**Kick-off: table-top collaborative robot arm with a toy claw**

We need a six-axis collaborative robot arm. Our dealers will sell it for small handling cells, training benches and counter displays. They want one arm that picks soft toys for visitors on Saturday and takes a customer's own tool on Monday. They do the service themselves, so a dealer must be able to exchange one joint's drive in his own workshop.

We plan 200 a year. The works cost should stay under €9,000, with tooling paid back in five years.

**Performance**
- Payload 5 kg at the tool flange, tool included; 790 mm from shoulder axis to wrist centre.
- At least 130°/s at base, shoulder and elbow, and 160°/s at the wrist axes.
- Base turns ±160°, tool ±300°.
- Repeatability ±0.05 mm.
- Under 32 kg complete, for a two-person lift.

**Surroundings**
- Indoors, dust and splashes: IP54.
- 48 V DC from our cabinet, 500 W on average.
- Stands on a table with slots 40 mm apart and M6 slot nuts, within 350 mm square, cable connector excepted.
- Tool face to ISO 9409-1-50-4-M6, with data and at least 15 W for the customer's tool.

**People within reach**
- No fence. The arm must notice contact.
- Links leave 25 mm for a finger at both ends of travel (ISO 13854).
- It holds its load when power fails.
- Staff can free a trapped person with the drives off.

**Claw**
- Soft toys of 60 to 100 mm and up to 200 g, held with twice the force needed.
- One pick every 25 s.
- Coming down 15 mm too low must do no harm.

Processes and suppliers are open.

**Design reasoning**

**What the joints must hold**

1. **Load case.** The design case is the arm stretched level. The flange is then 400 + 390 + 215 = 1,005 mm from the shoulder axis J2, and the payload asks 5 × 9.81 × 1.005 = 49 N m. Links and drives bring this to an estimated 127 to 136 N m. At the wrist the payload asks 5 × 9.81 × 0.215 = 10.5 N m, or about 13 N m with the wrist's own weight.

**Keeping the arm in one plane**

2. **An S-shaped upper arm.** Straight links side by side are easier to make. But a joint drive is about 120 mm long, so the forearm would stand about that far to one side and twist the shoulder by 49 × 0.12 = 5.9 N m, or need a second step back at the elbow. I let the upper arm cross from one side to the other, so that the forearm's axis stays in the plane of J1. The price is a cored casting.

3. **Three wrist axes through one point.** A sideways step between J5 and J6 would allow simpler housings. Crossing axes let the controller solve position and direction separately. The cost is that J4 and J6 line up when the wrist is straight.

**A drive that a dealer can exchange**

4. **Coaxial cartridges.** A motor beside its gear would need 85 + 110 = 195 mm of width at the large joints. In line, both fit a barrel of about 116 mm. Each joint is therefore one cartridge: hollow strain wave gear with crossed roller bearing, frameless motor, brake, encoders and drive board. It is run in on the bench and screwed into its link.

5. **Three sizes.** Torque is motor power over 314 rad/s, times ratio, times 0.78 efficiency.

| Joints | Motor | Ratio | Available | Rated / peak | Speed |
|---|---|---|---|---|---|
| J1–J3 | 500 W | 121 | 150 N m | 140 / 200 N m | 149°/s |
| J4, J5 | 150 W | 101 | 38 N m | 31 / 56 N m | 178°/s |
| J6 | 80 W | 101 | 20 N m | 14 / 29 N m | 178°/s |

   J1 turns against no gravity on a level table, but its bearing takes the arm's whole tilting moment, so it gets the large size too. Sharing one size makes 600 of each large part a year and saves a fourth set of parts, which serves the cost aim. J6 can hold 5 kg up to 14/49 = 0.29 m off its axis.

6. **Screws that hold by friction.** Twelve M4 on Ø77 join a large output to its link. At 4 kN each and friction of 0.15 they hold 12 × 4,000 × 0.15 × 0.0385 = 277 N m, against a peak of 200. The six M3 on Ø44 at J6 hold 44 N m at 2.2 kN each, against 29.

7. **Two encoder rings per joint.** One sits on the motor and one on the output. A 19-bit output step is 0.0007°, or 0.012 mm at 1,005 mm. Motor current and the difference between the rings reveal contact.

**Light links at 200 a year**

8. **A356 sand castings.** Die casting would spread costly dies over 1,000 arms in five years. Milling from solid can't reach the curved insides. Iron would weigh over two and a half times as much at the same wall. Walls are 4 to 4.5 mm. The upper arm's narrowest closed section is about 63 × 87 mm and sees about 11 MPa at 200 N m (200,000 × 43.7 / 787,000), against a fatigue strength of about 60 MPa, so strength doesn't set the wall there. The open sections under the caps still have to be worked out.

9. **Caps over the openings.** Six blue PC-ABS caps open the links to driver and plugs. Feet on each cap set its 1 mm EPDM gasket to 0.8 mm. A 1.5 mm foam ring is squeezed into each 1 mm turning seam, and O-rings seal the foot and tool socket.

**Standing on the slotted table**

10. **Plate and base.** A 300 × 300 × 15 mm 6061 plate takes eight M6 screws at 80 mm pitch, in every second slot. The base stands on it with four M8 bolts and two dowels. J1 is screwed down from underneath into a nut ring, so the shoulder may stand at any angle.

**Power through turning joints**

11. **Drives in the joints.** Drives in the cabinet would send 15 motor phases, besides brake and encoder cores, through J1's 17 mm bore. With a board in each joint, one 48 V and CAN lead passes from board to board. The motors total 3 × 500 + 2 × 150 + 80 = 1,880 W, so the controller slows the axes to keep all six under 25 A.

12. **Twist, then a slip ring.** J1 to J5 twist a free length of lead. J1 has 515 mm for 180°, or 350° a metre, against the lead's 360. J6 turns ±360°, too far for this, and has a four-circuit slip ring. The tool socket gets 48 × 0.5 = 24 W. The claw's solenoid draws 48 W, so it has its own cable outside the arm.

**Stopping and letting go**

13. **Spring brakes.** Through the gears, neglecting friction, they hold 2 × 121 = 242 N m at J1 to J3, 40 at J4 and J5, and 30 at J6. Either of two switches closes a brake. A hold-to-run release on the pendant frees one joint at a time with the drives off.

**A claw that forgives**

14. **Solenoid and sprung stem.** A seventh motor drive would add a board and a gear for two positions. A 16 mm pull solenoid closes three fingers instead. At the estimated 3.1 N per tip they hold 3 × 3.1 × 0.5 / 9.81 = 0.47 kg. The stem gives 20 mm on a spring.

**Making**
- Base and five links: sand cast, heat treated, milled at joints and cap faces, painted.
- Caps: injection moulded. Gaskets: laser cut from sheet.
- Cartridge housings, plates, flanges, tubes and hubs, tool sleeve, tool flange and seam ring: turned, with holes drilled or milled. Shafts: 42CrMo4, hardened and ground at their fits.
- Plate and box frame: milled. Box cover, nut ring and fingers: laser cut.
- Claw: aluminium stem and can and a stainless rod, turned; the two finger carriers are cut from aluminium plate, and the spring is coiled from stainless wire.
- Bought: gears, motors, brakes, encoders, bearings, seals, solenoid, slip ring and connectors.

**Assembly and service**
1. Build each cartridge, set the encoder gap with shims under the board's pillars, and run it in.
2. Screw the shoulder to J1, lower both into the base and fix J1 from below. Bolt the base to its plate and close the box.
3. Add J2, upper arm, J3, elbow and J4, driving the output screws from inside the links.
4. Slide the forearm onto its hub and fit twelve radial screws.
5. Add J5, wrist, J6, sleeve and tool flange, threading and clipping each lead on the way.
6. Fit gaskets and caps, then the claw, and calibrate.

For service, a cap comes off to reach the board of J2 to J6. A cartridge there comes out once the link beyond it is unscrewed. J1 and its board are reached from under the base, with the arm lifted off its plate.

**Check against the brief**
- 5 kg at 790 mm: to be tested. By estimate, J2's worst pose may leave only 4 N m under its rated torque. The motor's heat at that load has to be worked out.
- Speed: met, 149 and 178°/s against 130 and 160, with one axis moving; the current limit can slow combined moves.
- Base ±180° and tool ±360°: met by the bare arm, against 160 and 300°. With the claw on, its outside cable may limit both turns, so its slack must be calculated; to be tested.
- Repeatability: to be tested.
- Mass: estimated at 25 to 28 kg with plate and claw, so 32 kg should hold; to be weighed.
- 48 V: met. 500 W average and IP54: to be tested.
- Table: met, 300 mm square of 350, on 40 mm slots. Tool face: met in size; its pilot's H7 and its rim's h8 must still go on the drawing. Tool supply: met, 24 W against 15, with CAN.
- Finger gap: at 113 and 141° J2 and J3 would leave just over 25 mm, a margin that the scatter of sand castings can use up, and J5 at 135° only 24 mm. So they end at 103, 136 and 130°, and the arm folds less far. J2 opens by about half a millimetre a degree, to 25 + 10 × 0.5 = 30 mm. At J3 the nearest point lies 59 mm beside the moving link's axis and 60 mm below it, at J5 39 and 59 mm. Less the link's radius, that leaves √(59² + 60²) − 53 = 31 mm and √(39² + 59²) − 41 = 30 mm. Two castings that are each 2 mm too full still leave 26 mm: met by calculation as long as the drives keep to these travels; to be measured on the castings.
- Contact sensing and release by hand: to be tested. At 149°/s the stretched arm's flange moves at 2.6 m/s, so we need to find the speed that keeps a blow within ISO/TS 15066. A freed J2 can sink with up to 136 N m, so the release must let it down slowly. Holding without power: met by calculation for the joints, 242 N m against 136 at J2, 40 against 13 at J5 and 30 against J6's rated 14. **The claw lets its toy fall, missed**: a spring must shut the fingers and the solenoid open them. Both forces have to be worked out, and the solenoid may grow.
- Claw: 0.47 kg against 0.4 kg needed, to be tested. The tips open to 2 × 63 = 126 mm and shut to about 20, so toys of 60 to 100 mm fit; 20 mm of give against 15, met; pushed in by 15 mm, the spring presses with about 23 N. A 4 s carry every 25 s averages 7.7 W of the coil's 12 W, met as drawn; with the finger spring, grip and heat have to be worked out again.
- Drive exchange by a dealer: provided for; to be tried in a workshop.
- Cost: not costed. Sand castings, three drive sizes and the shared large cartridge serve it. Quotes must show whether €9,000 and the five-year payback of tooling hold.

Weak spots that stay open:
- At 10 A the small board's power stage would reach an estimated 147 °C of 150, too near to burning out in a closed link. I limit it to 8 A. Its own heating falls at least in step with the current, so even in air of 80 °C it reaches 80 + 0.8 × 67 = 134 °C; to be measured. The wrist loses a fifth of its peak torque: J4 and J5 keep 70 × 0.8 = 56 N m, and J6 36 × 0.8 = 29 N m.
- J4's lead twists 180° in 510 mm, 353° a metre of 360. It reaches 360 at 184°, J1's at 185° and J3's at 142°, with hardly any room to brake in: all three leads must grow longer or these travels end sooner.
- There are no hard stops. J3 has 16° to brake in, so it must stop in 2 × 16 / 149 = 0.21 s. J2, J3 and J5 need fixed stops that keep a finger's room open even with a brake released. These take away the room to brake in, so each travel must end ahead of its stop by the angle that braking needs; that angle and the blow on the gears have to be worked out.
- The claw's outside cable can snag, and a long rigid toy must be gripped near its middle. The cable needs a plug that parts at a light pull and frees whoever is caught; its place and pull have to be tested.

The model that follows doesn't have the fixed stops, the parting plug and the finger spring yet. The stops hold up the arm's release; the plug and the spring hold up only the claw's.

design.py (build123d, millimetres) builds the pieces and their assembly, and ends with product, the parts list, where each made piece names the folder of its shop programs. Its other words: bodies: what moves as one, the first standing still; joins: how the copies of a body hold; joints: a tree, each at 0 in the pose drawn; stops: copies that meet at the end of a range; loops: pins that close a linkage; couples: gears, screws, belts and cables; springs: their two ends; cables: drawn only; order: each copy with the way it comes from, and how far; show: about six seconds of the product at work; stands: false if it is held, hung or bolted down; mounted: what a wall, door or bench holds; part_of: the larger machine; yearly: how many are made in a year; spec: the ratings, loads, sizes and flows of such a product; drives: what moves each axis; tools: tool points with their payload; tolerances: datums, sizes and fits that matter, by piece. Part 1 of 3:

FILE: design.py
"""Six-axis collaborative arm, 5 kg at 790 mm, on its adapter plate, with a solenoid claw."""

import math
from collections import defaultdict
from dataclasses import dataclass
from functools import cache

from build123d import *


# ---------------------------------------------------------------- skeleton
PLATE_SIDE, PLATE_THICK, PLATE_CORNER = 300, 15, 10
TABLE_TOP = 8  # the plate's screws reach so far down into the table's slot nuts
SHOULDER_HEIGHT, UPPER_ARM, FOREARM, FLANGE_REACH = 320, 400, 390, 215
POSE = {"J1": 3.5, "J2": 10, "J3": 81, "J4": 0, "J5": 89, "J6": 0}  # from the arm standing straight up
# J2, J3 and J5 end with a finger's 25 mm between their links (ISO 13854) and about 5 mm more for full castings. J2 and J3 have 32 and 16 degrees left to brake in before these meet
LIMIT = {"J1": 180, "J2": 103, "J3": 136, "J4": 180, "J5": 130, "J6": 360}
SEAM, DUST_THICK = 1, 1.5  # between two links, and the foam ring that is squeezed in it
EDGE_BREAK = 0.4  # on the cut edges that a hand meets; the castings have it at their seams and round their caps, where it is not drawn
BASE_HEIGHT = 168
J2_FACE, J3_FACE, J4_FACE, J5_FACE, J6_FACE = -13, -32, 163, 52, 136  # each on the link that holds the drive
J3_SINK, J4_SINK = 15, 12  # how far these drives sit below their faces

# ---------------------------------------------------------------- skins
# A link is a pipe that bends in its XZ plane. A row is one section: x and z of one end, x and z of the other,
# half its width, and by how many per cent it is fuller toward the first end. The skin runs fair between the rows.
SHOULDER_ROWS = (
    (-7, 58, -7, -58, 58, 0), (-19, 58, -12, -58, 58, 0), (-45, 58, -16, -58, 58, 0), (-79, 61, -19, -58, 58, 0),
    (-115, 46, -21, -60, 58, 0), (-128, 10, -21, -65, 57, 0), (-115, -41, -17, -68, 57, 0), (-95, -86, -3, -69, 55, 8),
    (-77, -119, 34, -74, 56, 16), (-65, -139, 61, -110, 63, 6), (-64, -149, 64, -143, 64, 0), (-64, -157, 64, -157, 64, 0))
UPPER_ARM_ROWS = (
    (-18, -58, -18, 58, 58, 0), (-3, -58, -12, 58, 58, 0), (23, -58, -8, 59, 58, 0), (58, -59, -5, 62, 59, 2),
    (93, -31, -1, 67, 60, 7), (108, 17, 2, 75, 56, 14), (102, 70, 5, 89, 50, 16), (83, 127, 5, 112, 45, 10),
    (45, 184, -15, 146, 42, 0), (-1, 236, -56, 193, 41, -10), (-50, 278, -100, 243, 43, -10), (-64, 314, -129, 295, 49, 0),
    (-63, 332, -151, 349, 55, 0), (-57, 339, -162, 402, 58, 0), (-50, 341, -149, 448, 58, 0), (-43, 342, -108, 463, 59, 0),
    (-38, 342, -66, 459, 58, 0), (-33, 342, -40, 458, 58, 0), (-26, 342, -26, 458, 58, 0))
ELBOW_ROWS = (
    (-37, -58, -37, 58, 58, 0), (-25, -58, -32, 58, 58, 0), (2, -58, -28, 58, 58, 0), (37, -60, -24, 59, 58, 1),
    (71, -40, -22, 61, 58, 4), (89, 0, -22, 65, 57, 5), (84, 46, -25, 70, 57, 3), (67, 89, -40, 80, 55, 3),
    (54, 125, -51, 108, 53, 1), (53, 152, -53, 148, 53, 0), (53, 169, -53, 169, 53, 0))
FOREARM_ROWS = (
    (53, 158, -53, 158, 53, 0), (53, 178, -53, 178, 53, 0), (53, 203, -53, 207, 53, 0), (67, 230, -38, 241, 48, 0),
    (93, 263, 12, 276, 41, 0), (117, 307, 51, 308, 39, 0), (136, 355, 60, 329, 41, 0), (143, 397, 61, 339, 43, 0),
    (133, 428, 59, 343, 45, 0), (102, 437, 56, 344, 46, 0), (72, 436, 53, 344, 46, 0), (57, 436, 50, 344, 46, 0),
    (46, 436, 46, 344, 46, 0))
WRIST_ROWS = (
    (57, -46, 57, 46, 46, 0), (42, -46, 51, 46, 46, 0), (9, -47, 47, 46, 46, 0), (-32, -51, 45, 49, 46, 0),
    (-75, -46, 44, 53, 46, 0), (-100, -15, 44, 58, 45, 0), (-88, 32, 43, 67, 44, 0), (-60, 79, 42, 85, 42, 0),
    (-43, 111, 41, 111, 41, 0), (-41, 129, 41, 129, 41, 0), (-41, 142, 41, 142, 41, 0))

# ---------------------------------------------------------------- caps
CAP_WALL, CAP_GAP, CAP_SCREW_IN = 2.5, 0.8, 9.5
CAP_BOSS, CAP_FOOT, CAP_WELL, CAP_FLOOR = 10, 7, 6.2, 3
LEDGE_WIDTH, LEDGE_DEPTH, LUG = 7, 11, 10  # round a cap's mouth
GASKET_THICK, GASKET_EDGE, GASKET_WIDTH, GASKET_EYE = 1, 0.6, 4, 11  # Shore A 40, squeezed by a fifth

# ---------------------------------------------------------------- base
FOOT_D, FOOT_RIM, FOOT_THICK, FOOT_BORE, NECK_D = 180, 7, 12, 136, 128
FOOT_RING, FOOT_CORD, FOOT_GROOVE, FOOT_GROOVE_DEPTH = 135, 2.5, 3, 2  # an O-ring seals the open foot on its plate
BASE_WAIST = (70.5, 87)  # radius and height of a point on the flare
BASE_WALL, BASE_BORE, CAST_FILLET, DRAFT = 4.5, 123, 4, 1
BOLT_CIRCLE, SCALLOP_D, SCALLOP_AT, BOLT_SEAT, BOLT_STOCK = 160, 36, 88.5, 15, 2
BOX_WIDTH, BOX_HEIGHT, BOX_END, BOX_CORNER, BOX_WINDOW = 94, 124, 118, 4, 85
FRAME_THICK, COVER_THICK, BOX_LIFT, BOX_PAD = 15, 2, 0.5, 12
REBATE_WIDTH, REBATE_DEPTH = 2.5, 0.8  # for a gasket in each face of the frame
BOX_SCREWS = [(x, z) for x in (-41, 41) for z in (6.5, 117.5)]
INLET_HEIGHT, INLET_HOLE, INLET_SCREWS = 34, 22, 30  # Han 3 A bulkhead housing
PLATE_SCREWS = [(x, y) for x in (-135, 135) for y in (-120, -40, 40, 120)]
PLATE_SPARE_TAPS = [(x * k, y * k) for k in (74, 90) for x in (-1, 1) for y in (-1, 1)]
PLATE_SPARE_PINS = [(90, -68), (-90, 68)]

# ---------------------------------------------------------------- joints
FIT, PRESS, LEAD = 0.04, 0.01, 0.5  # play on a pilot's diameter; interference on a bearing's journal (k5); lead-in chamfer
TIGHT, SLIDE = 0.025, 0.01  # interference of the wave generator and the encoder hub on their ground seats (H6/p5); play of the cable tube in its bearing
PIN_PRESS, BUSH_PRESS = 0.02, 0.3  # a pressed pin's hole is reamed so much under size; a rubber bush is so much over
FLANGE, GEAR_FOOT, HAT, OUTPUT_THICK, REAR_WALL = 4, 8, 3, 8, 10
STACK_TOP, WINDING, SEAL_WIDTH, SHOULDER_LIP = -1, 4, 4, 2.5
FRONT_BEARING, RING_PLAY = 7, 0.05  # the height of the bearing that locates the shaft, and its play to each snap ring
FACE_CORD, FACE_GROOVE, FACE_GROOVE_DEPTH, SPIGOT_CORD, SPIGOT_GAP = 1.5, 2, 1.15, 1, 0.8  # the O-rings that keep a gear's grease in
HUB_GAP, HUB_SEAT, HUB_SPARE, TUBE_BEARING, OUTPUT_RING, MOTOR_RING, READER_GAP = 1, 7, 1, 4, 5, 1.5, 0.5  # from the brake to the read heads
HUB_NOSE, HUB_WALL, HUB_WEB, HUB_WINDOW, SET_SCREW, ROTOR_ANGLE = 2.5, 3, 1.5, 4, 6, 90
SHIM, LENGTH_BAND = 0.5, 0.05  # under each pillar, chosen to set the read heads' gap; plus or minus on each made length that leads to that gap
CLIP_ANGLE, CLIP_POST, CLIP_REACH, CLIP_WIDTH, CLIP_BAND = 120, 12, 7.5, 6.5, 0.8  # the P-clip that holds the arriving lead over a board
SLIP_RING, SLIP_ROTOR, SLIP_BUSH, GROMMET_FOOT, GROMMET_HEAD = (8.5, 16), (4, 7), 5, 1.5, 3  # diameter and length of the first two
READER = (6.2, 8, 2.5)
BRAKE_FOOT, BOARD_THICK, GROMMET_RIM, WAY_PLAY, WAY_DEPTH = 3, 1.6, 2, 1.5, 66
PILOT_HEIGHT, SPIGOT, RING_DEPTH, SPOT_STOCK, TUBE_HEAD, TUBE_PRESS = 3, 1.5, 15, 1.5, 8, 0.04
DOWEL, DOWEL_HOLE, DOWEL_LENGTH = 3, 3.1, 8
POST_ANGLES, GEAR_KEEPERS, LEAD_ANGLE, READER_ANGLES = (0, 120, 240), (90, 270), 180, (-54, 65)
DUST_RINGS = {127: 2, 115: 2, 105: 3, 91: 3, 80: 3}  # outside: width
BASE_HUB_D, BASE_HUB_THICK, BASE_HUB_CIRCLE, BASE_HUB_SCREWS, BASE_HUB_PILOT = 122, 7, 116, 18, 100
NUT_RING_BORE, NUT_RING_THICK = 94, 6
FOREARM_HUB_D, FOREARM_HUB_THICK, FOREARM_HUB_SKIRT, FOREARM_HUB_PLAY = 92, 11, 14, 0.02  # H7/g6
FOREARM_HUB_BORE, FOREARM_LEDGE_BORE, FOREARM_LEDGE, FOREARM_DOWEL_AT = 68, 68, 9, 40.5
FOREARM_SLOT, FOREARM_SLOT_DEPTH = (7.5, 6.05), 6.5  # radial, so that the dowel only clocks the forearm
RADIAL_SCREWS, RADIAL_SEAT, RADIAL_HEIGHT = 12, 52, 38

# ---------------------------------------------------------------- tool end
SLEEVE_D, SLEEVE_END, SLEEVE_BORE, SEAM_RING = 81, 209, 60, 3
TOOL_PLATE_D, TOOL_PLATE_THICK, TOOL_PLATE_CIRCLE, TOOL_SOCKET_AT = 78, 6, 70, 194
TOOL_BOSS_D, TOOL_BOSS_HEIGHT = 59.5, 4  # keeps the tool's threads blind
SOCKET_THREAD, SOCKET_SEAT, SOCKET_SINK = 10, 16, 1  # M10 x 1 in a spot face
ISO_D, ISO_CIRCLE, ISO_PILOT, ISO_PILOT_DEPTH = 63, 50, 31.5, 6  # ISO 9409-1-50-4-M6

# ---------------------------------------------------------------- claw; heights run down from the tool flange
STEM_FLANGE, STEM_SPIGOT, STEM_D, STEM_END = 9, 4, 39, 81
ROD_D, ROD_PLAY, ROD_TOP, ROD_FLOAT, GUIDE_D, GUIDE_LENGTH = 16, 0.03, 16, 20, 18, 10  # the rod runs in two bushes
KEY_AT, KEY_D, KEY_LENGTH, KEY_WIDTH = 49, 5, 36, 5.2  # a cross pin in the rod's slot
COLLAR_D, COLLAR_AT, COLLAR_THICK, SHANK_D, STUD = 38, 130, 3, 18, 10
SPRING_D, SPRING_WIRE, SPRING_COILS, SPRING_FREE = 30, 2, 5, 52
SPRING_SEAT, SPRING_SEAT_HEIGHT = 25.5, 3  # a spigot centres each end of the spring
SOLENOID_AT, SOLENOID_NECK, SOLENOID_D, PLUNGER_HEAD, PLUNGER_D, STROKE = 182, 46, 50, 17, 12, 16
CAN_D, CAN_AT, CAN_END, CAN_LIP, CAN_CIRCLE = 63, 196, 231, 3, 56.5
STAR_THICK, STAR_ARM, STAR_SLOT, STAR_TIP, STAR_FILLET, PIN = 8, 12, 4.3, 5, 3.5, 3
PIVOT, SPIDER_PIN = (52, 235), (20, 261)  # radius and height
FINGER_BELLY, FINGER_TIP = (103, 306), (66, 375)
FINGER_THICK, FINGER_WIDTH, FINGER_EYE, FINGER_SLOT, FINGER_ANGLES = 4, 6, 9, 8.5, (75, 195, 315)

PITCH = {3: 0.5, 4: 0.7, 5: 0.8, 6: 1, 8: 1.25, 10: 1.5}
CLEAR = {3: 3.4, 4: 4.5, 6: 6.6, 8: 9}
SEAT = {3: 6.5, 4: 8, 6: 11}
TAP_DRILL = {3: 2.5, 4: 3.3, 5: 4.2, 6: 5, 8: 6.8, 10: 8.5}
DRILL_POINT = math.tan(math.radians(20))  # of a 140 degree drill, for each mm of radius
UP, DOWN = (Align.CENTER, Align.CENTER, Align.MIN), (Align.CENTER, Align.CENTER, Align.MAX)


@dataclass(frozen=True)
class Plug:
    """A board's header with its plug mated."""
    name: str
    length: float
    width: float
    height: float


@dataclass(frozen=True)
class Board:
    """A round drive board, seen from its outer side, and the encoder rings that lie under it."""
    d: float
    hole: float
    post_r: float
    plugs: dict  # use: plug, radius, angle
    lead_d: float  # the motor's lead
    notch: float  # the angle at which that lead passes the edge
    output_ring: float
    motor_ring: float

    skirt_bore = property(lambda b: b.output_ring + 1)
    motor_ring_bore = property(lambda b: b.output_ring + 3)
    tracks = property(lambda b: (b.output_ring / 2 - 2.5, (b.motor_ring_bore + b.motor_ring) / 4))
    notch_r = property(lambda b: (b.d - b.lead_d) / 2)


@dataclass(frozen=True)
class Gear:
    """The mating sizes of a hollow hat type strain wave unit, SHG-2SH, whose wave generator is rigid."""
    ratio: int  # one more than the catalogue's, since the circular spline is the output
    d: float
    length: float
    screw: int
    circle: float
    count: int
    out_circle: float
    out_count: int
    hat: float  # bore of the flexspline's flange
    race: float  # crossed roller race
    race_width: float
    pitch: float
    spline: float
    mouth: float  # recess in the circular spline


@dataclass(frozen=True)
class Size(Gear):
    """One size of joint cartridge. z = 0 is the face that it is screwed to, and +z is the output side."""
    n: int
    recess: float  # for the gear, in a link
    bulkhead: float  # of the link that it drives
    flange: float
    keepers: tuple  # angles of the output screws that hold only the flange, where a cap's lugs hide them
    face_ring: float  # bore of the O-ring under the flexspline
    housing: float
    stator: float
    air_gap: float
    stack: float
    bearing: tuple  # number, bore, outside, width
    shaft_ring: tuple  # flat snap ring, Seeger SW: groove, thickness, width
    bore_ring: tuple  # Seeger SB
    seal: float
    shaft_bore: float
    hub_bore: float  # of the encoder hub; its seat lies under the brake disc's flats
    tube: tuple
    tube_bearing: tuple  # number, outside
    brake: float
    lead_r: float  # where the motor's lead leaves
    bus_d: float  # the lead that goes on through the tube
    board: Board

    journal = property(lambda s: s.bearing[1])
    shaft_end = property(lambda s: s.journal - 1)
    tail = property(lambda s: s.journal - 0.5)
    shaft_flat = property(lambda s: s.journal / 2 - 1.1)
    lip = property(lambda s: FRONT_BEARING + s.bearing[3])
    ring_top = property(lambda s: GEAR_FOOT + HAT + s.race_width)
    gear_top = property(lambda s: GEAR_FOOT + s.length)
    cam_top = property(lambda s: s.gear_top - SPIGOT - SPIGOT_GAP)
    cam_foot = property(lambda s: s.cam_top - s.length // 3)
    out = property(lambda s: s.gear_top + OUTPUT_THICK)
    keeper_sink = property(lambda s: s.screw + 0.5)
    pilot = property(lambda s: s.tube[0] + 12)
    stack_foot = property(lambda s: STACK_TOP - s.stack)
    floor = property(lambda s: s.stack_foot - WINDING - 1)
    back = property(lambda s: s.floor - REAR_WALL)
    shaft_tip = property(lambda s: s.cam_top - 2)
    rear_bearing = property(lambda s: s.floor - s.bearing[3])
    brake_end = property(lambda s: s.back - s.brake)
    hub_top = property(lambda s: s.brake_end - HUB_GAP)
    hub_nose = property(lambda s: s.hub_top + HUB_NOSE)
    tail_end = property(lambda s: s.hub_nose - HUB_SEAT)
    tube_bearing_z = property(lambda s: s.tail_end - HUB_SPARE - TUBE_BEARING)
    tube_end = property(lambda s: s.tube_bearing_z - OUTPUT_RING)
    ring_screw_z = property(lambda s: s.tube_bearing_z - OUTPUT_RING / 2)
    board_z = property(lambda s: s.tube_end - READER_GAP - READER[2])
    tube_top = property(lambda s: s.out + PILOT_HEIGHT - 1)
    pillar = property(lambda s: round(s.back - BRAKE_FOOT - SHIM - s.board_z))


POWER_8, POWER_10 = Plug("Power plug 8-way", 15.6, 7.4, 17.6), Plug("Power plug 10-way", 18.6, 7.4, 17.6)
PLUG_8, PLUG_10, PLUG_12 = Plug("Plug 8-way", 10, 8.3, 9.6), Plug("Plug 10-way", 12, 8.3, 9.6), Plug("Plug 12-way", 14, 8.3, 9.6)
SIGNAL_PLUG, TOOL_PLUG = Plug("Signal plug 6-way", 8, 5, 7), Plug("Tool plug 4-way", 6, 4, 5.7)
LARGE_BOARD = Board(84, 18, 37.5, {"in": (POWER_8, 25, 38), "out": (POWER_8, 25, -38), "motor": (POWER_10, 34.5, LEAD_ANGLE),
                                   "signal in": (SIGNAL_PLUG, 36, -16), "signal out": (SIGNAL_PLUG, 36, -33)}, 5.5, 203, 34, 46)
# The small board's inlet lies ahead of its fuse, and has two ways more than its outlet, so that the two leads can't be swapped.
SMALL_BOARD = Board(55, 13, 23.5, {"in": (PLUG_10, 21.5, 29), "out": (PLUG_8, 21.5, -31), "motor": (PLUG_12, 21.5, LEAD_ANGLE),
                                   "signal in": (SIGNAL_PLUG, 23.5, -61), "signal out": (SIGNAL_PLUG, 23.5, -87), "tool": (TOOL_PLUG, 24, 80)}, 3.5, 207, 29, 39)
SIZE_25 = Size(121, 110, 32, 4, 102, 12, 77, 16, 88, 80, 16, 64, 85, 68, n=25, recess=111, bulkhead=7, flange=88, keepers=(67.5, 112.5, 247.5, 292.5), face_ring=90,
               housing=89, stator=85, air_gap=54, stack=23, bearing=(6806, 30, 42, 7), shaft_ring=(29, 1.5, 2.3), bore_ring=(43.2, 1.5, 2.3), seal=40,
               shaft_bore=23, hub_bore=25, tube=(20, 17), tube_bearing=(6704, 27), brake=15, lead_r=34, bus_d=7, board=LARGE_BOARD)
SIZE_17 = Size(101, 80, 27, 3, 74, 12, 54, 16, 60, 60, 13, 44, 60, 48, n=17, recess=82, bulkhead=6, flange=65, keepers=(45, 135, 225, 315), face_ring=63,
               housing=66, stator=60, air_gap=38, stack=14, bearing=(6804, 20, 32, 7), shaft_ring=(19.2, 1.2, 1.75), bore_ring=(33, 1.5, 2.3), seal=28,
               shaft_bore=15.8, hub_bore=17.5, tube=(15, 12), tube_bearing=(6702, 21), brake=12, lead_r=23, bus_d=5.5, board=SMALL_BOARD)
SIZE_14 = Size(101, 70, 25, 3, 64, 8, 44, 8, 48, 50, 13, 36, 50, 39, n=14, recess=72, bulkhead=6, flange=55, keepers=(0, 180), face_ring=52,
               housing=56, stator=50, air_gap=31, stack=10, bearing=(6803, 17, 26, 5), shaft_ring=(16.4, 1, 1.3), bore_ring=(26.8, 1.2, 1.75), seal=25,
               shaft_bore=12.8, hub_bore=14.5, tube=(12, 9), tube_bearing=(6701, 18), brake=12, lead_r=20, bus_d=3.5, board=SMALL_BOARD)


@dataclass(frozen=True)
class Holes:
    """A pattern of holes that enter at height z and run down, or up if way is 1. kind: drill, tap, ream or flat."""
    name: str
    spots: list
    z: float
    d: float
    depth: float
    kind: str = "drill"
    blind: bool = False
    way: int = -1

    @property
    def drilled(self):
        """Diameter and depth of the drill that goes first."""
        if self.kind == "tap":
            return TAP_DRILL[self.d], self.depth + 2 * PITCH[self.d] * self.blind
        return (round(self.d - 0.2, 1), self.depth + 0.8 * self.blind) if self.kind == "ream" else (self.d, self.depth)


@dataclass(frozen=True)
class Cap:
    """The plane that parts a cap from its link, with x toward the cap's tip, and the stations of its two pairs of screws."""
    at: tuple
    facing: float
    tip: int
    stations: tuple

    @property
    def plane(self):
        out = Vector(polar(1, self.facing)[0], 0, polar(1, self.facing)[1])
        along = Vector(-out.Z, 0, out.X)
        return Plane((self.at[0], 0, self.at[1]), along if along.Z * self.tip > 0 else -along, out)


@dataclass(frozen=True)
class Link:
    rows: tuple
    wall: float
    caps: tuple


SHOULDER_LINK = Link(SHOULDER_ROWS, 4.5, (Cap((-69, 0), 173, -1, (-28, 62)),))
UPPER_ARM_LINK = Link(UPPER_ARM_ROWS, 4.5, (Cap((67, 0), -8.5, 1, (-20, 72)), Cap((-112, UPPER_ARM), 169, -1, (-30, 52))))
ELBOW_LINK = Link(ELBOW_ROWS, 4.5, (Cap((42, 0), -17, 1, (-24, 54)),))
FOREARM_LINK = Link(FOREARM_ROWS, 4, (Cap((112, FOREARM), 7, -1, (-20, 40)),))
WRIST_LINK = Link(WRIST_ROWS, 4, (Cap((-39, 0), 193, 1, (-25, 40)),))

# Where each cartridge sits in the link that holds it, and the same place in the link that it drives.
J1_SEAT = Plane.XY.offset(BASE_HEIGHT + SEAM - BASE_HUB_THICK - SIZE_25.out)
J2_SEAT = Plane((J2_FACE, 0, 0), (0, 0, 1), (1, 0, 0))
J3_SEAT = Plane((J3_FACE - J3_SINK, 0, UPPER_ARM), (0, 0, 1), (1, 0, 0))
J3_DRIVEN = Plane((J3_FACE - J3_SINK, 0, 0), (0, 0, 1), (1, 0, 0))
J4_SEAT = Plane((0, 0, J4_FACE - J4_SINK), (0, -1, 0), (0, 0, 1))
J5_SEAT = Plane((J5_FACE, 0, FOREARM), (0, 0, 1), (-1, 0, 0))
J5_DRIVEN = Plane((J5_FACE, 0, 0), (0, 0, 1), (-1, 0, 0))
J6_SEAT = Plane((0, 0, J6_FACE), (-1, 0, 0), (0, 0, 1))
SHOULDER_FOOT = Plane((0, 0, BASE_HEIGHT + SEAM - SHOULDER_HEIGHT), (1, 0, 0), (0, 0, -1))


# ================================================================ helpers
def polar(r, angle):
    return r * math.cos(math.radians(angle)), r * math.sin(math.radians(angle))


def circle_of(d, count, start=0.0):
    return [polar(d / 2, start + 360 * k / count) for k in range(count)]


def chamfered(outline):
    """The corners of an outline; a third number at a corner is its chamfer."""
    points = []
    for before, corner, after in zip(outline[-1:] + outline[:-1], outline, outline[1:] + outline[:1]):
        for other in (before, after) if len(corner) == 3 else ():
            part = corner[2] / math.dist(other[:2], corner[:2])
            points.append(tuple(c + (o - c) * part for c, o in zip(corner[:2], other[:2])))
        points += [corner] * (len(corner) == 2)
    return points


def half_section(outline):
    """The face to revolve about Z, from corners (diameter, z)."""
    return Face(Wire.make_polygon([(d / 2, 0, z) for d, z in chamfered(outline)]))


def turned(outline, plane=Plane.XY):
    return plane * Solid.revolve(half_section(outline), 360, Axis.Z)


def ring(bore, outside, z0, z1):
    return [(bore, z0), (outside, z0), (outside, z1), (bore, z1)]


def drill(*patterns, plane=Plane.XY):
    """Cuts the patterns into the part that is being built."""
    for h in patterns:
        d, deep = h.drilled
        steps = [(0, -0.01), (h.d, -0.01), (h.d, h.depth)] + [(d, h.depth), (d, deep)] * (deep > h.depth) + [(0, deep + h.blind * d / 2 * DRILL_POINT)]
        tool = turned([(across, h.z + h.way * along) for across, along in steps])
        add([plane.location * Pos(x, y) * tool for x, y in h.spots], mode=Mode.SUBTRACT)


def fair(rows, k):
    """The row at place k along the cubic B-spline that the rows span."""
    i = min(int(k), len(rows) - 2)
    t = k - i
    rows = [[2 * a - b for a, b in zip(rows[0], rows[1])], *rows, [2 * a - b for a, b in zip(rows[-1], rows[-2])]]
    weights = ((1 - t) ** 3, 3 * t**3 - 6 * t * t + 4, -3 * t**3 + 3 * t * t + 3 * t + 1, t**3)
    return [sum(w * v for w, v in zip(weights, column)) / 6 for column in zip(*rows[i:i + 4])]


def pipe_section(rows, k, wall):
    """Half of the section at place k, a wall's thickness inside the skin."""
    row, behind, ahead = (fair(rows, min(max(k + step, 0), len(rows) - 1)) for step in (0, -0.05, 0.05))
    ends = [Vector(row[i], 0, row[i + 1]) for i in (0, 2)]
    inward = [Vector(ahead[i + 1] - behind[i + 1], 0, behind[i] - ahead[i]).normalized() for i in (0, 2)]
    hand = math.copysign(1, inward[0].dot(ends[1] - ends[0]))
    first, second = ends[0] + inward[0] * wall * hand, ends[1] - inward[1] * wall * hand
    half, full = row[4] - wall, row[5] / 100
    points = [(first + second) / 2 + (first - second) / 2 * c + Vector(0, half * s * (1 + full * c), 0) for c, s in (polar(1, 18 * j) for j in range(11))]
    ways = [Vector(0, half * way * (1 + full * way) * math.pi / 10, 0) for way in (1, -1)]
    return Wire([Edge.make_spline(points, ways, parameters=list(range(11)), scale=False)])


@cache
def skin(rows, wall=0.0):
    """A link's outer body with its caps, or with a wall the room inside it: half is lofted, and mirrored."""
    sections = [pipe_section(rows, k / 3, wall) for k in range(3 * len(rows) - 2)]
    side = Shell.make_loft(sections).face()
    ends = [Face(Wire([end.edge(), end.edge().mirror(Plane.XZ)])) for end in (sections[0], sections[-1])]
    return Solid(Shell([side, side.mirror(Plane.XZ), *ends])).fix()


def slab(plane, z0, z1, across=260):
    return plane * Solid.make_box(across, across, z1 - z0, Plane((-across / 2, -across / 2, z0)))


def crown(link, cap, wall, above):
    """What of a skin stands above a cap's plane, set down on that plane."""
    return cap.plane.to_local_coords(skin(link.rows, wall)) & slab(Plane.XY, above, 90)


@cache
def rim(link, cap):
    """Points round the line where the cap's plane meets the skin, in that plane, each with its inward normal."""
    edge = crown(link, cap, 0, 0).faces().filter_by(GeomType.PLANE)[0].edges().sort_by(Axis.Y)[-1]
    half = [(edge @ (k / 20), edge % (k / 20)) for k in range(21)]
    half = [(Vector(p.X, p.Y), Vector(t.Y, -t.X) * math.copysign(1, half[-1][0].X - half[0][0].X)) for p, t in half]
    return half + [(Vector(p.X, -p.Y), Vector(n.X, -n.Y)) for p, n in half[-2:0:-1]]


def inside_rim(link, cap, inset):
    return Face(Wire([Edge.make_spline([p + n * inset for p, n in rim(link, cap)], periodic=True)]))


def cap_screws(link, cap):
    line = [p + n * CAP_SCREW_IN for p, n in rim(link, cap)[:21]]
    half = [(x, round(a.Y + (b.Y - a.Y) * (x - a.X) / (b.X - a.X), 1)) for x in cap.stations for a, b in zip(line, line[1:]) if (a.X - x) * (b.X - x) <= 0]
    return [(x, y * side) for x, y in half for side in (1, -1)]


def cap_holes(link, cap):
    return Holes("cap screws", cap_screws(link, cap), 0, 3, 8.5, "tap", True)


def mouth(link, cap):
    """The opening under a cap, with a lug for each screw."""
    with BuildSketch() as opening:
        add(inside_rim(link, cap, LEDGE_WIDTH))
        with Locations(cap_screws(link, cap)):
            Circle(LUG / 2, mode=Mode.SUBTRACT)
    return opening.sketch.face()


@cache
def cast_room(link, fills):
    """The room as cast: the inner loft less the rings at the joints and the ledges under the caps."""
    room = skin(link.rows, link.wall)
    for cap in link.caps:
        room -= slab(cap.plane, -LEDGE_DEPTH, 80)
    for plane, d, z0, z1 in fills():
        room -= turned(ring(0, d, z0, z1), plane)
    room = max(room.solids(), key=lambda solid: solid.volume)
    for cap in link.caps:
        room += Solid.extrude(cap.plane.offset(5) * mouth(link, cap), cap.plane.z_dir * (-LEDGE_DEPTH - 5))
    return room


def holding_bore(s, sink, across):
    """The seat of a cartridge: its end face, a counterbore for its gear, and the pilot bore for its motor."""
    counterbore = [(s.recess, 0), (s.recess, sink)] * (sink > 0)
    return [(0, -RING_DEPTH - 1), (s.housing, -RING_DEPTH - 1), (s.housing, 0, LEAD), *counterbore, (across, sink), (across, sink + 8), (0, sink + 8)]


def cartridge_way(s):
    """Bored through the cast lugs under a cap, so that brake and board pass them."""
    return ring(0, s.board.d + 2 * WAY_PLAY, -WAY_DEPTH, -RING_DEPTH)


def gear_keepers(s):
    """Two of the gear's screws end in the motor housing, and hold the cartridge together."""
    return [polar(s.circle / 2, a) for a in GEAR_KEEPERS]


def gear_screws(s):
    return [polar(s.circle / 2, a) for a in range(0, 360, 360 // s.count) if a not in GEAR_KEEPERS]


def gear_dowel(s):
    return polar(s.circle / 2, 1.5 * 360 / s.count)


def output_keepers(s):
    return [polar(s.out_circle / 2, a) for a in s.keepers]


def output_screws(s):
    return [polar(s.out_circle / 2, a) for k in range(s.out_count) if (a := k * 360 / s.out_count) not in s.keepers]


def output_dowel(s):
    return polar(s.out_circle / 2, 180 / s.out_count)


def holding_holes(s):
    return [Holes("gear screws", gear_screws(s), 0, s.screw, 2 * s.screw + 2, "tap", True), Holes("room for the keeper screws", gear_keepers(s), 0, CLEAR[s.screw], FLANGE, "drill", True),
            Holes("dowel", [gear_dowel(s)], 0, DOWEL_HOLE, DOWEL_LENGTH - FLANGE + 1, "drill", True)]


def driven_bore(s, face, across):
    """The recess that takes a gear, and the pilot bore in the bulkhead behind it."""
    wide, end = s.recess, s.out + s.bulkhead + SPOT_STOCK + 1
    return [(0, face - 8), (across, face - 8), (across, face), (wide, face, LEAD), (wide, s.out), (s.pilot, s.out, LEAD), (s.pilot, end), (0, end)]


def driven_holes(s, thick, cast=False):
    """In a casting the dowel's hole is blind, and stays under the screws' seats."""
    return [Holes("output screws", output_screws(s), s.out, CLEAR[s.screw], thick, way=1),
            Holes("dowel", [output_dowel(s)], s.out, DOWEL_HOLE, DOWEL_LENGTH / 2 + 0.5 if cast else thick, "drill", cast, 1)]


def driven_seats(s):
    return Holes("screw seats", output_screws(s), s.out + s.bulkhead + SPOT_STOCK + 1, SEAT[s.screw], SPOT_STOCK + 1, "flat")


# ================================================================ cast links
def shoulder_fills():
    return [(SHOULDER_FOOT, 140, -RING_DEPTH, 10), (J2_SEAT, 116, -RING_DEPTH, 10)]


def upper_arm_fills():
    return [(J2_SEAT, 120, -10, SIZE_25.out + SIZE_25.bulkhead + SPOT_STOCK), (J3_SEAT, 120, -RING_DEPTH, J3_SINK + 10)]


def elbow_fills():
    return [(J3_DRIVEN, 120, J3_SINK - 10, SIZE_25.out + SIZE_25.bulkhead + SPOT_STOCK), (J4_SEAT, 116, -RING_DEPTH, J4_SINK + 10)]


def forearm_fills():
    return [(J4_SEAT, 120, J4_SINK - 10, SIZE_17.out + FOREARM_HUB_THICK + FOREARM_LEDGE), (J5_SEAT, 93, -RING_DEPTH, 10)]


def wrist_fills():
    return [(J5_DRIVEN, 92, -10, SIZE_17.out + SIZE_17.bulkhead + SPOT_STOCK), (J6_SEAT, 100, -RING_DEPTH, 10)]


# A joint's two ends: size, seat, how far the link's end face lies above the seat, and the diameter that is faced.
J2_HOLDER, J2_RECESS = (SIZE_25, J2_SEAT, 0, 121), (SIZE_25, J2_SEAT, SEAM, 124)
J3_HOLDER, J3_RECESS = (SIZE_25, J3_SEAT, J3_SINK, 132), (SIZE_25, J3_DRIVEN, J3_SINK + SEAM, 122)
J4_HOLDER, J6_HOLDER = (SIZE_17, J4_SEAT, J4_SINK, 114), (SIZE_14, J6_SEAT, 0, 90)
J5_HOLDER, J5_RECESS = (SIZE_17, J5_SEAT, 0, 100), (SIZE_17, J5_DRIVEN, SEAM, 100)
SHOULDER_FOOT_BORE = [(0, -RING_DEPTH - 1), (BASE_HUB_PILOT, -RING_DEPTH - 1), (BASE_HUB_PILOT, 0, LEAD), (140, 0), (140, 8), (0, 8)]
SHOULDER_FOOT_HOLES = [Holes("hub screws", circle_of(BASE_HUB_CIRCLE, BASE_HUB_SCREWS, 180 / BASE_HUB_SCREWS), 0, 3, 10, "tap", True),
                       Holes("dowel", [(BASE_HUB_CIRCLE / 2, 0)], 0, DOWEL_HOLE, 5, "drill", True)]
FOREARM_HUB_TOP = SIZE_17.out + FOREARM_HUB_THICK
FOREARM_BORE = [(0, J4_SINK - 8), (120, J4_SINK - 8), (120, J4_SINK + SEAM), (FOREARM_HUB_D, J4_SINK + SEAM, LEAD), (FOREARM_HUB_D, FOREARM_HUB_TOP),
                (FOREARM_LEDGE_BORE, FOREARM_HUB_TOP), (FOREARM_LEDGE_BORE, FOREARM_HUB_TOP + FOREARM_LEDGE + 1), (0, FOREARM_HUB_TOP + FOREARM_LEDGE + 1)]
FOREARM_DOWEL = Holes("dowel", [(0, FOREARM_DOWEL_AT)], FOREARM_HUB_TOP, 6 - PIN_PRESS, 6, "ream", True, 1)
RADIAL_PLANES = [Plane((x, y, RADIAL_HEIGHT), (0, 0, 1), (x, y, 0)) for x, y in circle_of(2 * RADIAL_SEAT, RADIAL_SCREWS, 180 / RADIAL_SCREWS)]
COUNTERSINK = [(0, -8), (CLEAR[4], -8), (CLEAR[4], -2.23), (14.96, 3), (0, 3)]  # ISO 10642 M4


def hollow_link(link, fills):
    """Starts a link in the part that is being built: its skin, less its caps and its room."""
    add(skin(link.rows))
    for cap in link.caps:
        add(slab(cap.plane, 0, 90), mode=Mode.SUBTRACT)
    add(cast_room(link, fills), mode=Mode.SUBTRACT)
    for cap in link.caps:
        drill(cap_holes(link, cap), plane=cap.plane)


def seat_for(s, plane, sink, across, under_cap=False):
    add(turned(holding_bore(s, sink, across), plane), mode=Mode.SUBTRACT)
    if under_cap:
        add(turned(cartridge_way(s), plane), mode=Mode.SUBTRACT)
    drill(*holding_holes(s), plane=plane)


def recess_for(s, plane, face, across):
    add(turned(driven_bore(s, face, across), plane), mode=Mode.SUBTRACT)
    drill(*driven_holes(s, s.bulkhead + SPOT_STOCK + 1, cast=True), driven_seats(s), plane=plane)


def make_shoulder():
    with BuildPart() as shoulder:
        hollow_link(SHOULDER_LINK, shoulder_fills)
        add(turned(SHOULDER_FOOT_BORE, SHOULDER_FOOT), mode=Mode.SUBTRACT)
        drill(*SHOULDER_FOOT_HOLES, plane=SHOULDER_FOOT)
        seat_for(*J2_HOLDER, under_cap=True)
    return shoulder.part


def make_upper_arm():
    with BuildPart() as arm:
        hollow_link(UPPER_ARM_LINK, upper_arm_fills)
        recess_for(*J2_RECESS)
        seat_for(*J3_HOLDER, under_cap=True)
    return arm.part


def make_elbow():
    with BuildPart() as elbow:
        hollow_link(ELBOW_LINK, elbow_fills)
        recess_for(*J3_RECESS)
        seat_for(*J4_HOLDER)
    return elbow.part


def make_forearm():
    with BuildPart() as forearm:
        hollow_link(FOREARM_LINK, forearm_fills)
        add(turned(FOREARM_BORE, J4_SEAT), mode=Mode.SUBTRACT)
        add([J4_SEAT * turned(COUNTERSINK, plane) for plane in RADIAL_PLANES], mode=Mode.SUBTRACT)  # radial screws
        drill(FOREARM_DOWEL, plane=J4_SEAT)
        seat_for(*J5_HOLDER, under_cap=True)
    return forearm.part


def make_wrist():
    with BuildPart() as wrist:
        hollow_link(WRIST_LINK, wrist_fills)
        recess_for(*J5_RECESS)
        seat_for(*J6_HOLDER)
    return wrist.part


# ================================================================ caps and gaskets, each on its own rim plane
def drafted(d, z0, z1, spots):
    """Round pins that widen upward by the mould's draft."""
    return [Solid.make_cone(d / 2, d / 2 + (z1 - z0) * math.tan(math.radians(DRAFT)), z1 - z0, Plane((x, y, z0))) for x, y in spots]


def cap_room(link, cap):
    return crown(link, cap, CAP_WALL, -1).cut(*drafted(CAP_BOSS, -2, 70, cap_screws(link, cap)))


def make_cap(link, index=0):
    cap = link.caps[index]
    screws = cap_screws(link, cap)
    with BuildPart() as shell:
        add(crown(link, cap, 0, CAP_GAP))
        add(cap_room(link, cap), mode=Mode.SUBTRACT)
        with Locations(screws):
            Cylinder(CAP_FOOT / 2, CAP_GAP, align=UP)  # feet set the gasket's squeeze
        add(drafted(CAP_WELL, CAP_FLOOR, 70, screws), mode=Mode.SUBTRACT)
        drill(Holes("screws", screws, CAP_FLOOR, CLEAR[3], CAP_FLOOR))
    return shell.part


def make_gasket(link, index=0):
    """A band under the cap's rim, with an eye under each boss so that no screw hole leads past it."""
    cap = link.caps[index]
    screws = cap_screws(link, cap)
    with BuildSketch() as window:
        add(inside_rim(link, cap, GASKET_EDGE + GASKET_WIDTH))
        with Locations([(x, y + math.copysign(GASKET_EYE / 2, y)) for x, y in screws]):
            SlotCenterToCenter(GASKET_EYE, GASKET_EYE, rotation=90, mode=Mode.SUBTRACT)
    with BuildPart() as gasket:
        with BuildSketch():
            add(inside_rim(link, cap, GASKET_EDGE))
            add(window.sketch, mode=Mode.SUBTRACT)
            with Locations(screws):
                Circle(CAP_FOOT / 2 + 0.1, mode=Mode.SUBTRACT)
        extrude(amount=GASKET_THICK)
    return gasket.part


# ================================================================ base, box and plate
BASE_BORE_OUTLINE = [(0, -RING_DEPTH - 1), (SIZE_25.housing, -RING_DEPTH - 1), (SIZE_25.housing, 0, LEAD), (BASE_BORE, 0),
                     (BASE_BORE, BASE_HEIGHT - J1_SEAT.origin.Z), (0, BASE_HEIGHT - J1_SEAT.origin.Z)]
BASE_BOLTS, BASE_DOWELS = circle_of(BOLT_CIRCLE, 4, 45), circle_of(BOLT_CIRCLE, 2)
BASE_FOOT_HOLES = [Holes("bolts", BASE_BOLTS, 0, CLEAR[8], FOOT_THICK + BOLT_STOCK, way=1), Holes("dowel", BASE_DOWELS[:1], 0, 6, 8.5, "ream", True, 1)]
DOWEL_SLOT = 8  # the second dowel stands in a slot
BASE_BOLT_SEATS = Holes("bolt seats", BASE_BOLTS, FOOT_THICK + BOLT_STOCK, BOLT_SEAT, BOLT_STOCK, "flat")
BASE_DRIVE_HOLES = [Holes("gear screws", gear_screws(SIZE_25), 0, CLEAR[4], RING_DEPTH), *holding_holes(SIZE_25)[1:]]
BASE_DRIVE_SEATS = Holes("seats of the gear screws", gear_screws(SIZE_25), -RING_DEPTH, SEAT[4], BOLT_STOCK, "flat", way=1)
BOX_FACE = Plane((0, -BOX_END, 0), (1, 0, 0), (0, -1, 0))
BOX_HOLES = Holes("cover screws", BOX_SCREWS, 0, 3, 9.5, "tap", True)


def flare(wall=0.0, below=0.0, above=0.0):
    """The base's round body, less a wall or with stock at its ends."""
    lean = math.tan(math.radians(DRAFT))
    foot, neck = FOOT_D / 2 - wall, NECK_D / 2 - wall
    with BuildPart() as cone:
        with BuildSketch(Plane.XZ):
            with BuildLine():
                ThreePointArc((foot - FOOT_RIM * lean, FOOT_RIM), (BASE_WAIST[0] - wall, BASE_WAIST[1]), (neck, BASE_HEIGHT))
                Polyline((neck, BASE_HEIGHT), *[(neck - above * lean, BASE_HEIGHT + above)] * (above > 0), (0, BASE_HEIGHT + above), (0, -below),
                         (foot + below * lean, -below), (foot - FOOT_RIM * lean, FOOT_RIM))
            make_face()
        revolve(axis=Axis.Z)
    return cone.part


def box_outline(wall=0.0, foot=0.0, round_foot=True):
    """The connector box seen from its end; its sides have the draft of the sand mould."""
    half = lambda z: BOX_WIDTH / 2 - wall + (BOX_HEIGHT - z) * math.tan(math.radians(DRAFT))
    top = BOX_HEIGHT - wall
    with BuildSketch() as outline:
        Polygon((-half(foot), foot), (half(foot), foot), (half(top), top), (-half(top), top), align=None)
        fillet(outline.vertices() if round_foot else outline.vertices().group_by(Axis.Y)[-1], BOX_CORNER)
    return outline.sketch


def box_opening(wider=0.0):
    """The opening of the box and its frame, with a pad in each corner."""
    with BuildSketch() as opening:
        add(box_outline(BASE_WALL - wider, BASE_WALL - wider))
        with Locations([(x + math.copysign(BOX_PAD / 2, x), z + math.copysign(BOX_PAD / 2, z - BOX_HEIGHT / 2)) for x, z in BOX_SCREWS]):
            Rectangle(2 * (BOX_PAD - 1 - wider), 2 * (BOX_PAD - 1 - wider), mode=Mode.SUBTRACT)
        fillet(opening.vertices(), 2.6)
    return opening.sketch


def scallops(wall=0.0):
    tall = BASE_HEIGHT - FOOT_THICK
    radius, floor = SCALLOP_D / 2 + wall, FOOT_THICK + BOLT_STOCK - 20 * (wall > 0)
    return [Solid.make_cone(radius, radius + tall * math.tan(math.radians(DRAFT)), tall, Plane((x, y, floor))) for x, y in circle_of(2 * SCALLOP_AT, 4, 45)]


def base_body(stock=0.0):
    """The base's outside, with stock on its machined faces for the pattern."""
    box = Solid.extrude(BOX_FACE.offset(2 * stock) * box_outline(0, -stock, False).face(), (0, BOX_END + 2 * stock, 0))
    with BuildPart() as body:
        add(flare(0, stock, stock))
        add(box)
        meeting = [e for e in body.edges(Select.NEW) if e.center().Z > 1 and e.center().Y > -FOOT_D / 2]
        fillet(meeting, CAST_FILLET)
        add([scallop - box for scallop in scallops()], mode=Mode.SUBTRACT)
    return body.part


def base_room():
    ledge = J1_SEAT.origin.Z - RING_DEPTH
    with BuildPart() as room:
        add(flare(BASE_WALL) & Solid.make_cylinder(FOOT_D, ledge - FOOT_THICK, Plane.XY.offset(FOOT_THICK)))
        add(scallops(BASE_WALL), mode=Mode.SUBTRACT)
        with Locations((0, 0, -5)):
            Cylinder(FOOT_BORE / 2 - 4, FOOT_THICK + 6, align=UP)
        box = Solid.extrude(BOX_FACE.offset(5) * box_opening().face(), (0, BOX_END - 45, 0))
        add(box - (flare() & Solid.make_cylinder(FOOT_D, BASE_HEIGHT, Plane.XY.offset(BOX_WINDOW))))
    return room.part


def dowel_slot():
    with BuildSketch() as slot:
        with Locations(BASE_DOWELS[1]):
            SlotOverall(DOWEL_SLOT, BASE_FOOT_HOLES[1].d)
    return slot.sketch


def make_base():
    with BuildPart() as base:
        add(base_body())
        add(base_room(), mode=Mode.SUBTRACT)
        add(turned(BASE_BORE_OUTLINE, J1_SEAT), mode=Mode.SUBTRACT)
        drill(*BASE_DRIVE_HOLES, BASE_DRIVE_SEATS, plane=J1_SEAT)
        drill(*BASE_FOOT_HOLES, BASE_BOLT_SEATS)
        revolve(half_section(ring(FOOT_RING, FOOT_RING + 2 * FOOT_GROOVE, 0, FOOT_GROOVE_DEPTH)), Axis.Z, mode=Mode.SUBTRACT)
        extrude(dowel_slot(), BASE_FOOT_HOLES[1].depth, mode=Mode.SUBTRACT)
        drill(BOX_HOLES, plane=BOX_FACE)
    return base.part


FRAME_HOLES = Holes("cover screws", BOX_SCREWS, FRAME_THICK, CLEAR[3], FRAME_THICK)
INLET_BOLTS = [(0, INLET_HEIGHT + side * INLET_SCREWS / 2) for side in (1, -1)]


def make_box_frame():
    with BuildPart() as frame:
        with BuildSketch():
            add(box_outline(0, BOX_LIFT))
            add(box_opening(), mode=Mode.SUBTRACT)
        extrude(amount=FRAME_THICK)
        with BuildSketch(Plane.XY, Plane.XY.offset(FRAME_THICK - REBATE_DEPTH)):
            add(box_opening(REBATE_WIDTH))
        extrude(amount=REBATE_DEPTH, mode=Mode.SUBTRACT)
        drill(FRAME_HOLES)
    return frame.part


def make_box_gasket():
    with BuildPart() as gasket:
        with BuildSketch():
            add(box_opening(REBATE_WIDTH - 0.2))
            add(box_opening(), mode=Mode.SUBTRACT)
        extrude(amount=GASKET_THICK)
    return gasket.part


def make_box_cover():
    with BuildPart() as cover:
        with BuildSketch():
            add(box_outline(0, BOX_LIFT))
            with Locations(BOX_SCREWS + INLET_BOLTS):
                Circle(CLEAR[3] / 2, mode=Mode.SUBTRACT)
            with Locations((0, INLET_HEIGHT)):
                RectangleRounded(INLET_HOLE, INLET_HOLE, 2, mode=Mode.SUBTRACT)
        extrude(amount=COVER_THICK)
    return cover.part

PLATE_HOLES = [Holes("table screws", PLATE_SCREWS, PLATE_THICK, CLEAR[6], PLATE_THICK), Holes("their heads", PLATE_SCREWS, PLATE_THICK, SEAT[6], 7, "flat"),
               Holes("robot bolts and spares", BASE_BOLTS + PLATE_SPARE_TAPS, PLATE_THICK, 8, PLATE_THICK, "tap"),
               Holes("dowels", BASE_DOWELS, PLATE_THICK, 6 - PIN_PRESS, 8.5, "ream", True), Holes("spare dowels", PLATE_SPARE_PINS, PLATE_THICK, 8, PLATE_THICK, "ream")]


def plate_outline():
    with BuildSketch() as outline:
        Rectangle(PLATE_SIDE, PLATE_SIDE)
        chamfer(outline.vertices(), PLATE_CORNER)
    return outline.sketch


def make_adapter_plate():
    with BuildPart() as plate:
        extrude(plate_outline(), amount=PLATE_THICK)
        chamfer(plate.edges().filter_by(Plane.XY), EDGE_BREAK)
        drill(*PLATE_HOLES)
        chamfer(plate.edges().filter_by(GeomType.CIRCLE).group_by(Axis.Z)[-1], EDGE_BREAK)
    return plate.part


# ================================================================ joint cartridge, made pieces
def posts(board):
    return [polar(board.post_r, a) for a in POST_ANGLES]


def motor_housing_outline(s):
    seat, tube = s.bearing[2], s.housing - FIT
    return [(seat - 3, s.back, 0.3), (tube, s.back, 1), (tube, 0), (s.d, 0, 0.3), (s.d, FLANGE, 0.3), (s.stator, FLANGE, LEAD), (s.stator, s.stack_foot),
            (s.stator - 4, s.stack_foot), (s.stator - 4, s.floor), (seat, s.floor, LEAD), (seat, s.rear_bearing - 1), (seat - 3, s.rear_bearing - 1)]


def motor_housing_holes(s):
    return [Holes("gear screws", gear_screws(s), 0, CLEAR[s.screw], FLANGE, way=1), Holes("keeper screws", gear_keepers(s), FLANGE, s.screw, FLANGE, "tap"),
            Holes("dowel", [gear_dowel(s)], FLANGE, DOWEL - PIN_PRESS, FLANGE, "ream"), Holes("pillars", posts(s.board), s.back, 3, 6.5, "tap", True, 1),
            Holes("motor lead", [polar(s.lead_r, LEAD_ANGLE)], s.back, s.board.lead_d + 1.5, REAR_WALL, way=1)]


def make_motor_housing(s):
    with BuildPart() as housing:
        revolve(half_section(motor_housing_outline(s)), Axis.Z)
        drill(*motor_housing_holes(s))
    return housing.part


def front_plate_outline(s, stock=0.0):
    """Carries the front bearing and seal, centres the gear, and backs up the bonded stator. stock: left on the gear's pilot for the last chucking.

    The rigid wave generator must stand within about 0.02 of the gear's axis, so both pilots are transition fits: H6/js6 in the gear, H6/k6 in the housing.
    """
    seat, pilot, seal = s.bearing[2], s.hat + stock, s.lip + SHOULDER_LIP
    top, boss, foot = seal + SEAL_WIDTH, seat + 6, STACK_TOP + 0.2
    return [(s.stator - 4, foot), (s.stator + PRESS, foot, LEAD), (s.stator + PRESS, FLANGE), (s.d, FLANGE, 0.3), (s.d, GEAR_FOOT, 0.3), (pilot, GEAR_FOOT),
            (pilot, GEAR_FOOT + SPIGOT, 0.3 + stock / 2), (boss, GEAR_FOOT + SPIGOT), (boss, top, LEAD), (s.seal, top, LEAD), (s.seal, seal), (seat - 4, seal),
            (seat - 4, s.lip), (seat, s.lip), (seat, FLANGE, 0.3), (s.stator - 4, FLANGE)]


def bore_groove(s):
    """Diameter, from and to: for the snap ring behind the front bearing's outer ring."""
    return s.bore_ring[0], FRONT_BEARING - RING_PLAY - s.bore_ring[1], FRONT_BEARING + RING_PLAY


def front_plate_holes(s):
    return [Holes("gear screws", circle_of(s.circle, s.count), GEAR_FOOT, CLEAR[s.screw], FLANGE)]


def make_front_plate(s):
    with BuildPart() as plate:
        revolve(half_section(front_plate_outline(s)), Axis.Z)
        revolve(half_section(ring(0, *bore_groove(s))), Axis.Z, mode=Mode.SUBTRACT)
        revolve(half_section(ring(s.face_ring, s.face_ring + 2 * FACE_GROOVE, GEAR_FOOT - FACE_GROOVE_DEPTH, GEAR_FOOT)), Axis.Z, mode=Mode.SUBTRACT)
        drill(*front_plate_holes(s))
    return plate.part


def motor_shaft_outline(s, stock=0.0):
    """stock: left for grinding on the two journals, the tail, and the seats of encoder hub and wave generator."""
    neck, seat, journal, tail = s.rear_bearing - 1, s.journal + 2.5, s.journal + PRESS + stock, s.tail - FIT + stock
    hub, cam = s.hub_bore + TIGHT + stock, s.shaft_end + TIGHT + stock
    return [(s.shaft_bore, s.tail_end), (hub, s.tail_end, 0.3 + stock / 2), (hub, s.hub_nose), (tail, s.hub_nose, 0.2 + stock / 2), (tail, neck), (journal, neck + LEAD), (journal, s.floor),
            (seat - FIT, s.floor, 0.3), (seat - FIT, STACK_TOP), (seat + 3, STACK_TOP, 0.3), (seat + 3, STACK_TOP + 2, 0.3), (seat, STACK_TOP + 2), (seat, FRONT_BEARING), (journal, FRONT_BEARING),
            (journal, s.cam_foot, 0.3), (cam, s.cam_foot), (cam, s.shaft_tip, 0.4 + stock / 2), (s.shaft_bore, s.shaft_tip)]


def shaft_groove(s):
    """Diameter, from and to: for the snap ring ahead of the front bearing's inner ring."""
    return s.shaft_ring[0], s.lip - RING_PLAY, s.lip + RING_PLAY + s.shaft_ring[1]


def shaft_flats(s):
    """From and to: the flat for the wave generator, and the pair on which the brake disc slides."""
    return (s.cam_foot + 0.5, s.shaft_tip), (s.hub_nose, s.back - 1)


def make_motor_shaft(s):
    (groove, *ends), (cam, brake) = shaft_groove(s), shaft_flats(s)
    with BuildPart() as shaft:
        revolve(half_section(motor_shaft_outline(s)), Axis.Z)
        revolve(half_section(ring(groove, s.journal + 1, *ends)), Axis.Z, mode=Mode.SUBTRACT)
        for (z0, z1), angle in ((cam, 0), (brake, 0), (brake, 180)):
            with Locations(Rot(0, 0, angle) * Pos(s.shaft_flat, 0, z0)):
                Box(3, s.journal, z1 - z0, align=(Align.MIN, Align.CENTER, Align.MIN), mode=Mode.SUBTRACT)
    return shaft.part


def output_flange_outline(s):
    foot, top, (outside, bore) = s.gear_top - SPIGOT, s.out + PILOT_HEIGHT, s.tube
    spigot, seat = s.mouth - FIT, foot + SEAL_WIDTH
    return [(s.seal, foot, LEAD), (spigot, foot, 0.2), (spigot, s.gear_top), (s.flange, s.gear_top, 0.3), (s.flange, s.out, LEAD), (s.pilot - FIT, s.out),
            (s.pilot - FIT, top, LEAD), (bore, top, 0.3), (bore, s.tube_top), (outside, s.tube_top), (outside, seat, LEAD), (s.seal, seat)]


def output_flange_holes(s):
    return [Holes("output screws", circle_of(s.out_circle, s.out_count), s.out, CLEAR[s.screw], OUTPUT_THICK),
            Holes("heads of the keeper screws", output_keepers(s), s.out, SEAT[s.screw], s.keeper_sink, "flat"),
            Holes("dowel", [output_dowel(s)], s.out, DOWEL - PIN_PRESS, OUTPUT_THICK, "ream")]


def make_output_flange(s):
    with BuildPart() as flange:
        revolve(half_section(output_flange_outline(s)), Axis.Z)
        drill(*output_flange_holes(s))
    return flange.part


def cable_tube_outline(s):
    """Its head is pressed into the output flange, and its tail slides into the bearing in the encoder hub."""
    (outside, bore), neck = s.tube, s.tube_top - TUBE_HEAD
    head, body = outside + TUBE_PRESS, outside - SLIDE
    return [(bore, s.tube_end, 0.3), (body, s.tube_end, 0.3), (body, neck - 1), (head, neck), (head, s.tube_top, 0.3), (bore, s.tube_top, 0.3)]


def make_cable_tube(s):
    with BuildPart() as tube:
        revolve(half_section(cable_tube_outline(s)), Axis.Z)
    return tube.part


def encoder_hub_outline(s):
    """Pressed onto the shaft's ground end, up to its shoulder. It carries the cable tube's bearing, and gives the motor's encoder ring its shoulder.

    Its bores narrow toward the nose, so that one chucking cuts them all. It is of steel, to keep both fits when warm; a puller grips behind the web.
    """
    b, seat, lip, shoulder, web = s.board, s.tube_bearing[1] - PRESS, s.tail_end - HUB_SPARE, s.tube_end + MOTOR_RING, s.tube_bearing_z + HUB_WEB
    body, nose = s.tube_bearing[1] + 2 * HUB_WALL, s.journal + 2
    return [(s.hub_bore, s.hub_nose, 0.3), (s.hub_bore, lip), (seat, lip), (seat, s.tube_bearing_z, 0.3), (b.skirt_bore, s.tube_bearing_z), (b.skirt_bore, s.tube_end),
            (b.motor_ring_bore - FIT, s.tube_end), (b.motor_ring_bore - FIT, shoulder), (b.motor_ring, shoulder, 0.3), (b.motor_ring, web, 0.3), (body, web), (body, s.hub_top, 0.3),
            (nose, s.hub_top), (nose, s.hub_nose, 0.3)]


def hub_window(s):
    """Height of the floor of the slot through which a key reaches the output ring's set screw."""
    return s.ring_screw_z + HUB_WINDOW / 2


def make_encoder_hub(s):
    with BuildPart() as hub:
        revolve(half_section(encoder_hub_outline(s)), Axis.Z)
        with Locations((0, 0, hub_window(s))):
            Box(s.board.motor_ring + 2, HUB_WINDOW, OUTPUT_RING, align=DOWN, mode=Mode.SUBTRACT)
    return hub.part


def board_outline(board):
    with BuildSketch() as outline:
        Circle(board.d / 2)
        Circle(board.hole / 2, mode=Mode.SUBTRACT)
        with Locations(Rot(0, 0, board.notch) * Pos(board.notch_r + board.lead_d / 2, 0)):
            SlotCenterToCenter(board.lead_d, board.lead_d + 1, mode=Mode.SUBTRACT)
    return outline.sketch


def make_drive_board(board):
    with BuildPart() as bare:
        with BuildSketch():
            add(board_outline(board))
            with Locations(posts(board)):
                Circle(1.6, mode=Mode.SUBTRACT)
        extrude(amount=BOARD_THICK)
    return bare.part


BASE_HUB_TOP = SIZE_25.out + BASE_HUB_THICK
BASE_HUB_OUTLINE = [(SIZE_25.pilot, SIZE_25.out, LEAD), (BASE_HUB_D, SIZE_25.out, LEAD), (BASE_HUB_D, BASE_HUB_TOP, LEAD), (BASE_HUB_PILOT - FIT, BASE_HUB_TOP),
                    (BASE_HUB_PILOT - FIT, BASE_HUB_TOP + PILOT_HEIGHT, LEAD), (BASE_HUB_PILOT - 8, BASE_HUB_TOP + PILOT_HEIGHT), (BASE_HUB_PILOT - 8, BASE_HUB_TOP),
                    (SIZE_25.pilot, BASE_HUB_TOP, LEAD)]
BASE_HUB_HOLES = [*driven_holes(SIZE_25, BASE_HUB_THICK), Holes("shoulder screws", SHOULDER_FOOT_HOLES[0].spots, SIZE_25.out, CLEAR[3], BASE_HUB_THICK, way=1),
                  Holes("shoulder dowel", SHOULDER_FOOT_HOLES[1].spots, SIZE_25.out, DOWEL - PIN_PRESS, BASE_HUB_THICK, "ream", way=1)]
NUT_RING_HOLES = [Holes("gear screws", gear_screws(SIZE_25), NUT_RING_THICK, 4, NUT_RING_THICK, "tap"), Holes("keeper screws", gear_keepers(SIZE_25), NUT_RING_THICK, CLEAR[4], NUT_RING_THICK)]
FOREARM_HUB_FOOT, FOREARM_HUB_LAND = SIZE_17.out - FOREARM_HUB_SKIRT, FOREARM_HUB_D - FOREARM_HUB_PLAY
